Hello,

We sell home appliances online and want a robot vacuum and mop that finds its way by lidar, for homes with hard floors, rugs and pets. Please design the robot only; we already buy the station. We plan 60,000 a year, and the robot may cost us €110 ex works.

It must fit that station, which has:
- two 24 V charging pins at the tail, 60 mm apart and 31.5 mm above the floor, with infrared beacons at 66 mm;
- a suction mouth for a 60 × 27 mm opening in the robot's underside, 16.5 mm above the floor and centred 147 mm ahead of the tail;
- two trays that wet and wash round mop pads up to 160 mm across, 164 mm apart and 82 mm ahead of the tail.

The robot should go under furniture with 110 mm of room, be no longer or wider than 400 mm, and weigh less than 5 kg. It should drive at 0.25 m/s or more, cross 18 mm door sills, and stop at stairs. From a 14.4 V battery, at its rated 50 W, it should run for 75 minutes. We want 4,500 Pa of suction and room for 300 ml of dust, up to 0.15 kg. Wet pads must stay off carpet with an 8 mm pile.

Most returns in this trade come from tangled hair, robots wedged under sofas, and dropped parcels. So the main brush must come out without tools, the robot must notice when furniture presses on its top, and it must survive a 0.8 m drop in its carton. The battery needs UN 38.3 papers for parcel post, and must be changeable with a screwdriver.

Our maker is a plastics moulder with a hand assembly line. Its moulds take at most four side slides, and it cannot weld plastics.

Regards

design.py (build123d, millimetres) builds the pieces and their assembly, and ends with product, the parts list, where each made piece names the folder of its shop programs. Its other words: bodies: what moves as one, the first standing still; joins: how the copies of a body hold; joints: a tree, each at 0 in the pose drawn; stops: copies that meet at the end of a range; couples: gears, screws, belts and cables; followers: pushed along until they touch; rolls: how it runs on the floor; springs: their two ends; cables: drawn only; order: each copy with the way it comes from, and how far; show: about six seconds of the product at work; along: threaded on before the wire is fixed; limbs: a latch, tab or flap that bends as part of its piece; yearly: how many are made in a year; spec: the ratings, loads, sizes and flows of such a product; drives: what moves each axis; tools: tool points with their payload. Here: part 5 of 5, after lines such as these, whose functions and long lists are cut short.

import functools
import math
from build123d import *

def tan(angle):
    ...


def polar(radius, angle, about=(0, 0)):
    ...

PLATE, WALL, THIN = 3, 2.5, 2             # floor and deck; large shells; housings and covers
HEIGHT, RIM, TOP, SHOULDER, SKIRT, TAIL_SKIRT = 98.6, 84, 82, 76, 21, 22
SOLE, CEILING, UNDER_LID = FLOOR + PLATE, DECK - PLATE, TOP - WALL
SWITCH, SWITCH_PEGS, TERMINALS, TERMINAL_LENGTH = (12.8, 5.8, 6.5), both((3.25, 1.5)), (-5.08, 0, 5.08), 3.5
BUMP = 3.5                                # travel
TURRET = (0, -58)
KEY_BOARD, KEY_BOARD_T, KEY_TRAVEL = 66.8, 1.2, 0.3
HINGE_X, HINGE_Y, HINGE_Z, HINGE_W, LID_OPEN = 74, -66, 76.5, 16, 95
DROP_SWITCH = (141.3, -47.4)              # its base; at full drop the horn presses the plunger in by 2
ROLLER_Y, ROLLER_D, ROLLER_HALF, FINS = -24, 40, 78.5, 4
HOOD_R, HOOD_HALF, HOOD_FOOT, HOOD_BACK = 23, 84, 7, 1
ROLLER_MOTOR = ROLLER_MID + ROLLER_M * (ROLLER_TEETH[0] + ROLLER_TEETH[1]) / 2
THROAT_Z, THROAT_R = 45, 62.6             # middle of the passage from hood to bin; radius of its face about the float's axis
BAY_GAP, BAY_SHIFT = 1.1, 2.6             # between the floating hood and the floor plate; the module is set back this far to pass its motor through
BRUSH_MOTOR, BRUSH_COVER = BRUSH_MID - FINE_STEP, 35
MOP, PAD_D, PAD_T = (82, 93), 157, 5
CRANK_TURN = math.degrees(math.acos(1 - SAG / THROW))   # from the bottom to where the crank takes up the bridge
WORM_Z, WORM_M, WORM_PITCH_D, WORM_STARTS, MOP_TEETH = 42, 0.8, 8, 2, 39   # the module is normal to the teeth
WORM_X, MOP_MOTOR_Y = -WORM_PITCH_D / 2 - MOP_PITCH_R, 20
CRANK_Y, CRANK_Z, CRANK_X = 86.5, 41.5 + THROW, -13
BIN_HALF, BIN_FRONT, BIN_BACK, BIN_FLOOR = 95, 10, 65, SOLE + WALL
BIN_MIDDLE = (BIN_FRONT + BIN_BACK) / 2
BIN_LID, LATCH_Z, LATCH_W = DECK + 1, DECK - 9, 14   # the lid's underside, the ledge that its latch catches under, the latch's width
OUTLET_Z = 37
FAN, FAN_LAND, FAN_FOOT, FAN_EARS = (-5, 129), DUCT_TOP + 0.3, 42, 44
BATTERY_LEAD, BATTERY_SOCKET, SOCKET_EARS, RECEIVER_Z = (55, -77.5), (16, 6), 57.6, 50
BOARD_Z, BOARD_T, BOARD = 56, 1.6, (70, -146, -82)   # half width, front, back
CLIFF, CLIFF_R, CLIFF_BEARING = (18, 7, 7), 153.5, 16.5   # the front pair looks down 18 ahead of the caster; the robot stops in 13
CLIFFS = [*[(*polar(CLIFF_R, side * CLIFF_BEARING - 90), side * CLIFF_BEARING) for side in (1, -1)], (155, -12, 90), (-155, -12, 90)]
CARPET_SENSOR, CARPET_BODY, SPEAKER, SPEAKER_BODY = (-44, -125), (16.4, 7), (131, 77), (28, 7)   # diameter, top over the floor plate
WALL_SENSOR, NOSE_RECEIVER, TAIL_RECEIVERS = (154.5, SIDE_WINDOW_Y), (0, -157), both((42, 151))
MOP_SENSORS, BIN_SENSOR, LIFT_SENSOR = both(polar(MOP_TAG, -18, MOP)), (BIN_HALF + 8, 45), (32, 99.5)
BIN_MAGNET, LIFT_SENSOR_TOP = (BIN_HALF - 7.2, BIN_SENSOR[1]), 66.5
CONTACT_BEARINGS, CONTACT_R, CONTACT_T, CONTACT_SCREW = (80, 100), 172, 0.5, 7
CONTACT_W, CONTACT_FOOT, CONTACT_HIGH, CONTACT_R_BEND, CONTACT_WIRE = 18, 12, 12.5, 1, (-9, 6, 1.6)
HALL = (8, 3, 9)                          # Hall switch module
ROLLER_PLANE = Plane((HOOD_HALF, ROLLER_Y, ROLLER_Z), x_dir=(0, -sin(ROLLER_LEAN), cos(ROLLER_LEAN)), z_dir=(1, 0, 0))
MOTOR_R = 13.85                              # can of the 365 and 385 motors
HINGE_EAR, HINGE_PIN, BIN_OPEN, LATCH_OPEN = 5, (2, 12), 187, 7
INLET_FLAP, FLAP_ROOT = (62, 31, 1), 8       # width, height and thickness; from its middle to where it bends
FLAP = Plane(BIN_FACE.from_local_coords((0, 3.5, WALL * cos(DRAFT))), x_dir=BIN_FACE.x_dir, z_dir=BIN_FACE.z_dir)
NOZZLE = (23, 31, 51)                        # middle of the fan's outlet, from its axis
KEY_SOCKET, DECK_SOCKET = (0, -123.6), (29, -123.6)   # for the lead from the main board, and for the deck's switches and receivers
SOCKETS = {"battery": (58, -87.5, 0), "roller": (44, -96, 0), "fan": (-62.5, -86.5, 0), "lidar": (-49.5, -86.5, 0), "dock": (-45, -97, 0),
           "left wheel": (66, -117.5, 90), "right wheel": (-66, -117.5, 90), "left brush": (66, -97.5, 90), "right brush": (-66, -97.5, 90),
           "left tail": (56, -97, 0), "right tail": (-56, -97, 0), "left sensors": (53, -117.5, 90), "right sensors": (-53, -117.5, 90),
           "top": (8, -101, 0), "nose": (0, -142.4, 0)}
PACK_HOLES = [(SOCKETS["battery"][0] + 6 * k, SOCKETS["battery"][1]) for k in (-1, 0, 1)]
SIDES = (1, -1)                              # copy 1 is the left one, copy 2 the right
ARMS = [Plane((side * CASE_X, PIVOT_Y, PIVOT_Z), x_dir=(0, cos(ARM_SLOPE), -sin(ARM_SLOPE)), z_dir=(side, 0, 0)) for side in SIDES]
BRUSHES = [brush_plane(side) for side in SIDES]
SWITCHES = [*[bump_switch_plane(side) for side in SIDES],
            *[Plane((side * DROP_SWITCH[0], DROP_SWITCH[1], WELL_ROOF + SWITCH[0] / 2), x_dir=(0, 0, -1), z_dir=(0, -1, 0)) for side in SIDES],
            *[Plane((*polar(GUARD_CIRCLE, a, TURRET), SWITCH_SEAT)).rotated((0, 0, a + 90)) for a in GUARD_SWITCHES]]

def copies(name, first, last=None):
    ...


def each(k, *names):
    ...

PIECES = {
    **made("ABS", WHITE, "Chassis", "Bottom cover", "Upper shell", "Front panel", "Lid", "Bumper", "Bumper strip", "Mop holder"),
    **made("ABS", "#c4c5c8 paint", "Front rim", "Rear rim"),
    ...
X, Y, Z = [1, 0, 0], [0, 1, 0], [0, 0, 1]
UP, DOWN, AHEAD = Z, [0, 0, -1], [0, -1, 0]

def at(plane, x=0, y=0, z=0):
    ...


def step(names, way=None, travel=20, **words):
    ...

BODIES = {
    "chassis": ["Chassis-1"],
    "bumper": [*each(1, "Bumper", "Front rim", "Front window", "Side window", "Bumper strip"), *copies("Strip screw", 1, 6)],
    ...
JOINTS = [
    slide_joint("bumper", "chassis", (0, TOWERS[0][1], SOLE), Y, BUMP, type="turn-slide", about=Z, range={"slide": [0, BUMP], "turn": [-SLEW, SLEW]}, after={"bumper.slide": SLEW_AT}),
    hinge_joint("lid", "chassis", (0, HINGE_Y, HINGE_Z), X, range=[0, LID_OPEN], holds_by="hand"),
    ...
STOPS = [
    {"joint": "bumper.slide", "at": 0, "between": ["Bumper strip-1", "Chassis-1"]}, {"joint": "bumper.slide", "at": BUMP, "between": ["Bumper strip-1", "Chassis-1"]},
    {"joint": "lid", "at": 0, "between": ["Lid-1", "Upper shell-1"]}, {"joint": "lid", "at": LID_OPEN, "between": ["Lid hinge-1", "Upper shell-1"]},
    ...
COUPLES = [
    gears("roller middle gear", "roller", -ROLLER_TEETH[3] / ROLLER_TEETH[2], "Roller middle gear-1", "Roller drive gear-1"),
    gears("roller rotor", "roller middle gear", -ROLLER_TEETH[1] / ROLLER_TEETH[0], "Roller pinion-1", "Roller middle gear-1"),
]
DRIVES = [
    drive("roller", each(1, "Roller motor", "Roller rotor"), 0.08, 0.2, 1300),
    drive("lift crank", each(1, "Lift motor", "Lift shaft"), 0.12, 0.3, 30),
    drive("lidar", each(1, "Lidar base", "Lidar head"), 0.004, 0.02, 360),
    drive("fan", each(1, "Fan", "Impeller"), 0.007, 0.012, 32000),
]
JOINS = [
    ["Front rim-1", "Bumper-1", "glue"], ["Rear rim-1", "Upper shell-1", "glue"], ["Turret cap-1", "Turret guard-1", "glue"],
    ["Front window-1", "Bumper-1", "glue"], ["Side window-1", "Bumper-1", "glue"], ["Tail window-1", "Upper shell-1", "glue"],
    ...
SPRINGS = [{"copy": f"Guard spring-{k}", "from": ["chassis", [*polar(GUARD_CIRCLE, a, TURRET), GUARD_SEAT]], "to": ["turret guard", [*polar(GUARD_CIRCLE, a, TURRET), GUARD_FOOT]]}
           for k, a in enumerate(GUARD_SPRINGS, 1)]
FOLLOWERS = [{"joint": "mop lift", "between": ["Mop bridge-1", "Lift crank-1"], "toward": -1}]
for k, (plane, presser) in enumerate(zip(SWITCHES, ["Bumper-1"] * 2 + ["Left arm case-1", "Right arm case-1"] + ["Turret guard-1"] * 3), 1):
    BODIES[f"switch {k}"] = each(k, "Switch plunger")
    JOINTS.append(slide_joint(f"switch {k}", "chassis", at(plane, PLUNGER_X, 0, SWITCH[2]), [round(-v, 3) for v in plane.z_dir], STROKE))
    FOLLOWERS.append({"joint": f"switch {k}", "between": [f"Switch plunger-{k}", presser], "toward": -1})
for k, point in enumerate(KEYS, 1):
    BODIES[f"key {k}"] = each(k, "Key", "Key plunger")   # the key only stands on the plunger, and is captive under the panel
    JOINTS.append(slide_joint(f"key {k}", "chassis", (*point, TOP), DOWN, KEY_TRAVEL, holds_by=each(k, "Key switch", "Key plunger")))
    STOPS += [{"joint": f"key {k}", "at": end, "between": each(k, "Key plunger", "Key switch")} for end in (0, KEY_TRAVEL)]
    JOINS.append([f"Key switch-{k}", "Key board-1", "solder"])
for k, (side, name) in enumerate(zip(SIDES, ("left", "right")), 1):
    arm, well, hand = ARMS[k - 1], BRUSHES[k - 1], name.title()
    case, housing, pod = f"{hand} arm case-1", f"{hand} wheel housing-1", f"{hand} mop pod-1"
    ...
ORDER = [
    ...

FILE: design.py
    step(copies("First gear", 3, 4), UP, 60), step("@left brush drive", UP, 60), step("@right brush drive", UP, 60), step(copies("Brush cover screw", 1, 4), UP, 50),
    step("@left arm", UP, 80), step("@right arm", UP, 80), step("@left housing", UP, 50), step("@right housing", UP, 50), step(copies("Housing screw", 1, 6), UP, 45),
    step(copies("Wheel spring", 1, 2), UP),
    step("@duct", UP, 60), step(copies("Duct screw", 1, 4), DOWN), step("@mop unit", UP, 60), step(copies("Mop spring", 1, 2), UP),
    step(each(1, "Main board", "Battery socket"), UP), step([*copies("Board screw", 1, 4), *copies("Socket screw", 1, 2)], UP), step(copies("Bumper spring", 1, 2), AHEAD, 30),
    # all of the chassis is plugged in while the board lies open; the top's two leads are long enough to be plugged in with the top held 100 above it
    step("@roller module", path=[[0, 0, -18], [0, BAY_SHIFT, 0], [0, 0, -62]]), step("Battery-1", DOWN, 55), step("Bottom cover-1", DOWN, 30), step(copies("Cover screw", 1, 4), DOWN, 25),
    step("@bin", UP, 60), step("@top", UP, 70), step(copies("Shell screw", 1, 8), DOWN, 60),
    step("@bumper", AHEAD, 200), step("Bumper strip-1", DOWN, 30), step(copies("Strip screw", 1, 6), DOWN),
    step("@left brush", DOWN), step("@right brush", DOWN), step(copies("Brush screw", 1, 2), DOWN), step("@left mop", DOWN, 40), step("@right mop", DOWN, 40),
]

# Electrics
# Rails: CELLS, 14.4 V from the pack through its 20 A blade socket, AWG16 leads soldered into the board, and a 15 A fuse.
#   VBAT, CELLS behind the main switch, which the power key turns on and the controller turns off: 3.5 A (50 W) in usual cleaning,
#   6.6 A with every drive at its rating, 14.3 A with every drive at its limit.
#   5 V, 2 A, from a step-down converter on VBAT or DOCK, for processor module, lidar, speaker and key lamps.
#   3.3 V, 0.8 A, from a regulator, for controller, encoders and sensors.
#   DOCK, 24 V at the tail contacts: a BQ24610 charges CELLS by itself, at 1.2 A up to 16.8 V, and wakes a flat pack.
# Wheel motors: a DRV8870 H-bridge each, limited to 1.8 A; one six-core lead to the encoder board, which also feeds the Hall encoder.
# Mop motors: a DRV8870 each, limited to 1.5 A; lift motor: a DRV8870 limited to 0.5 A; two AWG24 wires each, along the flanks.
# Roller and side brush motors: a low-side switch with a shunt each; the controller cuts the roller at 3 A, and a side brush after 1 s over 0.35 A; two wires each.
# Fan: its own driver on VBAT, 2.2 A, with PWM and speed lines; lidar: 5 V, data line and motor switch; a four-core lead each.
# Sensors: 3.3 V and controller inputs. One harness a side runs from sensor to sensor, and the nose receivers have their own.
#   Turret switches and tail receivers hang on the key board, so the top has two leads to the chassis, each with a loop.
# No motor has a brake; at a cliff the bridges drive the wheels backward until they stand. Any key, or both wheels dropped for 1 s,
#   makes the controller switch all drivers off; there is no emergency stop.
RED, BLACK, YELLOW, BLUE = "red rubber", "black rubber", "yellow rubber", "blue rubber"
PLUG_Z, LANE_Z, LANE_X = BOARD_Z + BOARD_T + 2, 62.5, 147.4
LIFT_LEAD_Z = CRANK_Z - 3                    # the lift motor's wires pass under the mop bridge's flange


def lead(d, finish, *corners, to="chassis"):
    """A cable through corners that are rounded as widely as its straights allow; its last point lies on the body `to`."""
    points = [Vector(c) for c in corners]
    ways = [(b - a).normalized() for a, b in zip(points, points[1:])]
    needs = [0, *[tan(a.get_angle(b) / 2) for a, b in zip(ways, ways[1:])], 0]
    room = [((b - a).length - 0.4) / (m + n + 1e-9) for a, b, m, n in zip(points, points[1:], needs, needs[1:])]
    stations = [(points[0], ways[0])]
    for k in range(1, len(points) - 1):
        reach = needs[k] * min(room[k - 1], room[k], 8 * d)
        stations += [(points[k] - ways[k - 1] * reach, ways[k - 1]), (points[k] + ways[k] * reach, ways[k])]
    stations.append((points[-1], ways[-1]))
    bodies = ["chassis"] * (len(stations) - 1) + [to]
    if to != "chassis":
        del stations[-2], bodies[-2]
    return {"d": d, "finish": finish, "through": [[body, [round(v, 2) for v in p], [round(v, 3) for v in way]] for body, (p, way) in zip(bodies, stations)]}


def plug(name, z, dx=0, dy=0):
    """Up out of one of the main board's sockets, to height z."""
    x, y = SOCKETS[name][0] + dx, SOCKETS[name][1] + dy
    return [(x, y, PLUG_Z), (x, y, z)]


def down(x, y, z, height):
    return [(x, y, height), (x, y, z)]


def flank(side, z, until):
    """The harness' way round the outside of a wheel housing."""
    return [(side * x, y, z) for x, y in ((84, -99), (144.5, -84), (LANE_X, -70), (LANE_X, until))]


def lug(k, j):
    """The tip of terminal j of switch k."""
    return at(SWITCHES[k], TERMINALS[j], 0, -TERMINAL_LENGTH)


def cliff_top(k, along):
    x, y, turn = CLIFFS[k]
    return (*polar(along, turn, (x, y)), SOLE + CLIFF[2])


KEY_PLUG_Y, KEY_PLUG_Z, UNDER_DECK = KEY_SOCKET[1] + 2.5, KEY_BOARD + KEY_BOARD_T + 2, CEILING - 1.4
SENSOR_CORES = ((RED, 1), (BLUE, 0), (BLACK, -1))   # the last sensor of a harness: supply, signal and ground
CABLES = [
    *[lead(d, finish, *down(x - 4, BATTERY_LEAD[1] + 2, SOCKET_EARS + 1.2, 65.5)[::-1], *down(x, y, BOARD_Z + BOARD_T, 65.5))
      for (x, y), d, finish in zip(PACK_HOLES, (2, 1, 2), (RED, YELLOW, BLACK))],
    lead(2.6, BLACK, *plug("fan", 69), (-86, -77, 69), (-88, -12, 69), (-102, 6, 71), (-108, 28, 69), (-104, 72, 69), (-62, FAN[1], 69.6), (-42, FAN[1], 69.6),
         (-32, FAN[1], 64), (FAN[0] - 18, FAN[1], 64)),
    lead(2, BLUE, (0, SOCKETS["nose"][1] - 2, PLUG_Z), (0, NOSE_RECEIVER[1] + 4, PLUG_Z)),
    # the top's two leads
    lead(2.6, BLACK, *plug("lidar", 70), *down(-62, -77, 56, 70), (-74, -60, 56), (-76, -3, 56), (-46, -3, 60), (-46, -30, 67), (-46, TURRET[1] + 12.5, 67)),
    *[lead(1.4, finish, *plug("top", z, 2 * way), (-4, -106.8, z), (-48, -106.8, z), (-48, -116.3, z), (KEY_SOCKET[0] + 2 * way, -116.3, z), (KEY_SOCKET[0] + 2 * way, KEY_PLUG_Y, z))
      for finish, way, z in ((RED, 1, KEY_PLUG_Z + 0.4), (BLACK, -1, KEY_PLUG_Z - 1.1))],
    # under the deck: a loop through the closed contacts of the turret's switches, which any of them breaks; the tail receivers
    lead(1.2, YELLOW, *[(DECK_SOCKET[0] - 1.5, y, KEY_PLUG_Z) for y in (KEY_PLUG_Y, -113)], (38, -104, 68), (41, -90, 60), *down(*lug(6, 0), 60)),
    lead(1.2, YELLOW, *down(*lug(6, 2), 59.5)[::-1], *down(*lug(5, 2), 59.5)),
    lead(1.2, YELLOW, *down(*lug(5, 0), 60)[::-1], (lug(4, 0)[0], -40, 62.2), (lug(4, 0)[0], lug(4, 0)[1] - 3, 62.2), lug(4, 0)),
    lead(1.2, BLACK, *[(DECK_SOCKET[0] - 3, y, KEY_PLUG_Z) for y in (KEY_PLUG_Y, -113)], (18, -104, 61.5), (lug(4, 2)[0], -40, 62.2), (lug(4, 2)[0], lug(4, 2)[1] - 3, 62.2), lug(4, 2)),
    lead(2.6, BLUE, *[(DECK_SOCKET[0] + 1.5, y, KEY_PLUG_Z) for y in (KEY_PLUG_Y, -110.5)], (46, -106, UNDER_DECK), (86, -98, UNDER_DECK), (100.3, -70, UNDER_DECK), (100.3, -4, UNDER_DECK),
         (103, 14, UNDER_DECK), (103, 76, UNDER_DECK), (TAIL_RECEIVERS[0][0] + 2, 136, 68.5), (TAIL_RECEIVERS[0][0] + 2, TAIL_RECEIVERS[0][1] - 3, 68.5)),
    lead(1.5, BLUE, *[(side * (TAIL_RECEIVERS[0][0] - 2), TAIL_RECEIVERS[0][1] - ahead, 69.2) for side, ahead in ((1, 3), (1, 10), (-1, 10), (-1, 3))]),
    # left flank: wall sensor, then the cliff, bin, mop and lift sensors
    lead(2, BLUE, *plug("left sensors", 67, dy=3), *flank(1, LANE_Z, -58)[:3], (150, -54, LANE_Z), (WALL_SENSOR[0] - 1, WALL_SENSOR[1] - 6, LANE_Z)),
    lead(2, BLUE, (WALL_SENSOR[0], WALL_SENSOR[1] + 6, 45), *down(*cliff_top(2, -5), 45)),
    lead(2, BLUE, *down(*cliff_top(2, 5), 49)[::-1], (153, 35, 49), (122, 36, 49), *down(BIN_SENSOR[0], BIN_SENSOR[1] - 2, SOLE + HALL[2], 49)),
    lead(1.8, BLUE, *down(BIN_SENSOR[0], BIN_SENSOR[1] + 2, SOLE + HALL[2], 44)[::-1], *down(MOP_SENSORS[0][0], MOP_SENSORS[0][1] - 2, SOLE + HALL[2], 44)),

    *[lead(1, finish, *down(MOP_SENSORS[0][0], MOP_SENSORS[0][1] + 1.5 + way, SOLE + HALL[2], 70.5)[::-1], (80, 106 + way, 71.5),
           *down(LIFT_SENSOR[0] + 2, LIFT_SENSOR[1] + way, LIFT_SENSOR_TOP, 71.5)) for finish, way in SENSOR_CORES],
    # right flank: cliff and mop sensors; at the nose, the carpet sensor
    lead(2, BLUE, *plug("right sensors", 67, dy=3), *flank(-1, LANE_Z, -40), *down(*cliff_top(3, -5), LANE_Z)),
    *[lead(1, finish, *down(*cliff_top(3, 5 + way), 49 - way)[::-1], (-153, 35, 49 - way), (-108, 37, 49 - way),
           *down(MOP_SENSORS[1][0], MOP_SENSORS[1][1] - 1.5 - way, SOLE + HALL[2], 49 - way)) for finish, way in SENSOR_CORES],
    lead(1.5, BLUE, *down(*cliff_top(1, 5), 39)[::-1], *down(*CARPET_SENSOR, SOLE + CARPET_BODY[1], 39)),
]
for k, (finish, way) in enumerate(((RED, 1), (BLACK, -1))):
    z, lane, bearing_of = 67.5 + 1.5 * k, LANE_Z + 1.9 + 1.4 * k, CONTACT_BEARINGS[k]
    terminal = at(ROLLER_PLANE, ROLLER_MOTOR, way * 10.4, -50)
    contact = at(Plane((*polar(CONTACT_R, bearing_of), SOLE + CONTACT_T)).rotated((0, 0, bearing_of)), *CONTACT_WIRE[:2])
    under_fan = [(-40, 160, 36), (0, 167, 36), *down(*contact, 36)]
    CABLES += [
        lead(1.4, finish, *plug("roller", z + 1.5, way * 1.25), (49.5 + k, -73, z + 1.5), (48 + k, -64, 57 + k), (22 + 2 * way, -60, 56 + k), (22 + 2 * way, *terminal[1:]), terminal, to="roller float"),
        lead(1.3, finish, *plug("dock", 70.5 + way * 0.7, way), (-66, -79, 70.5 + way * 0.7), (-88, -75, 70.5 + way * 0.7), (-87.5, -10, 70.5 + way * 0.7), (-99.5, 3, 71.2 + way * 0.7), (-104, 26, 71.2 + way * 0.7),
             (-100, 70, 71.2 + way * 0.7), (-88, 134, 71.2 + way * 0.7), (-74, 148.5, 71.2 + way * 0.7), *([(-40, 160, 71.9), *under_fan] if way > 0 else [(-52, 158, 70.5), *down(*contact, 70.5)])),
        lead(1.2, finish, *plug("left tail", z, 2 + way), *flank(1, lane, 24), (126, 40, lane), *down(SPEAKER[0] + 3 * way, SPEAKER[1], SOLE + SPEAKER_BODY[1], lane)),
        lead(1, finish, *plug("right tail", z, 2 + way), *flank(-1, lane, 24), (-118, 38, lane), (-102, 92, z), (-70, 102, z + 1), *down(-41.2, 102 + k, LIFT_LEAD_Z + way, z + 1),
             (-41.2, CRANK_Y + 2.5 * way, LIFT_LEAD_Z + way), (CRANK_X - 24, CRANK_Y + 2.5 * way, LIFT_LEAD_Z + way))]
    for side, name in zip(SIDES, ("left", "right")):
        terminal = at(BRUSHES[side < 0], BRUSH_MOTOR, way * 12, BRUSH_COVER + THIN + 22.5)
        CABLES += [
            lead(1.3, finish, *plug(f"{name} brush", z - 2, dy=way), *down(*terminal, z - 2)),
            lead(1.3, finish, *plug(f"{name} tail", z + 0.5, way - 2), *flank(side, z + 0.5, 24), (side * 114, 40, z + 0.5), (side * 88, 118, z + 0.5),
                 *down(side * (MOP[0] + WORM_X + way * (MOTOR_R - 4)), MOP[1] + MOP_MOTOR_Y + 40, WORM_Z + 1.4, z + 0.5), to="mop lift")]
for k, (side, name) in enumerate(zip(SIDES, ("left", "right"))):
    encoder = at(ARMS[k], 0, side * (MOTOR_R - 2.5), -35.1)
    CABLES += [
        lead(2.6, BLACK, *plug(f"{name} wheel", 70.5, dy=-2), (encoder[0], -104, 70.5), *down(*encoder, 70.5), to=f"{name} arm"),
        *[lead(1, finish, *plug(f"{name} wheel", 71 - 1.1 * j, dy=1 + 4 * j), *flank(side, 71 - 1.1 * j, -37), (side * DROP_SWITCH[0], -37, lug(2 + k, j + 1)[2]), lug(2 + k, j + 1))
          for j, finish in enumerate((YELLOW, BLACK))],
        lead(1.5, BLUE, *plug(f"{name} sensors", 67, dy=-4), *down(lug(k, 1)[0], -132.3, lug(k, 1)[2], 67), lug(k, 1)),
        lead(1.5, BLUE, lug(k, 2), *down(lug(k, 2)[0], -132.3, lug(k, 2)[2], 39)[::-1], (side * 60, -138, 39), *down(*cliff_top(k, 5 * side), 39))]


def cleaning(run, **more):
    return {"roll": run, "lidar": 4 * run, "fan": 9 * run, "roller": 6 * run, "left brush": -3 * run, "right brush": 3 * run,
            "left mop": -2.4 * run, "right mop": 2.4 * run, **more}


SHOW = [
    {"move": cleaning(240), "seconds": 2, "steady": True},
    {"move": cleaning(360, **{"lift crank": 180 - CRANK_TURN}), "seconds": 1, "steady": True},
    {"move": {"bumper.slide": BUMP}, "seconds": 0.2},
    {"move": {**cleaning(480, **{"bumper.slide": 0, "lift crank": 0}), "roll": 240}, "seconds": 1},
    {"move": {"lid": LID_OPEN}, "seconds": 0.8},
    {"move": {"bin": 60}, "seconds": 0.6},
    {"move": {"bin": 0}, "seconds": 0.4},
]

product = {
    "name": "Robot vacuum and mop with lidar",   # without its station, which is a mains appliance of its own
    "yearly": 60000,
    "pieces": PIECES,
    "bodies": BODIES,
    "joins": JOINS,
    "joints": JOINTS,
    "stops": STOPS,
    "couples": COUPLES,
    "followers": FOLLOWERS,
    "limbs": [{"name": "inlet flap", "of": "Inlet flap-1", "box": [[-35, BIN_FRONT, BIN_FLOOR], [35, BIN_FRONT + 6, at(FLAP, 0, FLAP_ROOT)[2]]],
               "at": at(FLAP, 0, FLAP_ROOT, INLET_FLAP[2] / 2), "axis": X, "range": [0, 60]},
              {"name": "bin latch", "of": "Bin lid-1", "box": [[-LATCH_W, 0, LATCH_Z - 5], [LATCH_W, BIN_FRONT + 0.5, BIN_LID - 0.5]],
               "at": [0, BIN_FRONT - 1.7, BIN_LID - 0.5], "axis": [-1, 0, 0], "range": [0, LATCH_OPEN]}],
    "drives": DRIVES,
    "springs": SPRINGS,
    "cables": CABLES,
    "tools": [{"on": "Dust bin-1", "at": [0, BIN_MIDDLE, THROAT_Z], "payload_kg": 0.15}],
    "rolls": {"along": [0, -1, 0], "wheels": [["left wheel", "Tyre-1"], ["right wheel", "Tyre-2"], ["caster wheel", "Caster wheel-1"], ["tail wheel", "Tail wheel-1"]]},
    "order": ORDER,
    "show": SHOW,
    "spec": {"size": [None, 354, HEIGHT], "grams": 4100, "volts": 14.4, "watts": 50,
             # from the roller's mouth to the bin; and from behind the filter, through the fan, to its outlet
             "flows": [{"of": "air", "in": [0, ROLLER_Y + 18, HOOD_FOOT + 3], "out": [0, BIN_FRONT + 28, THROAT_Z], "open": {"inlet flap": 60}, "bore": 6},
                       {"of": "air", "in": [0, BIN_BACK - 4, OUTLET_Z], "out": [FAN[0] + NOZZLE[0], FAN[1] + NOZZLE[1] - 3, NOZZLE[2]], "bore": 6}]},
}
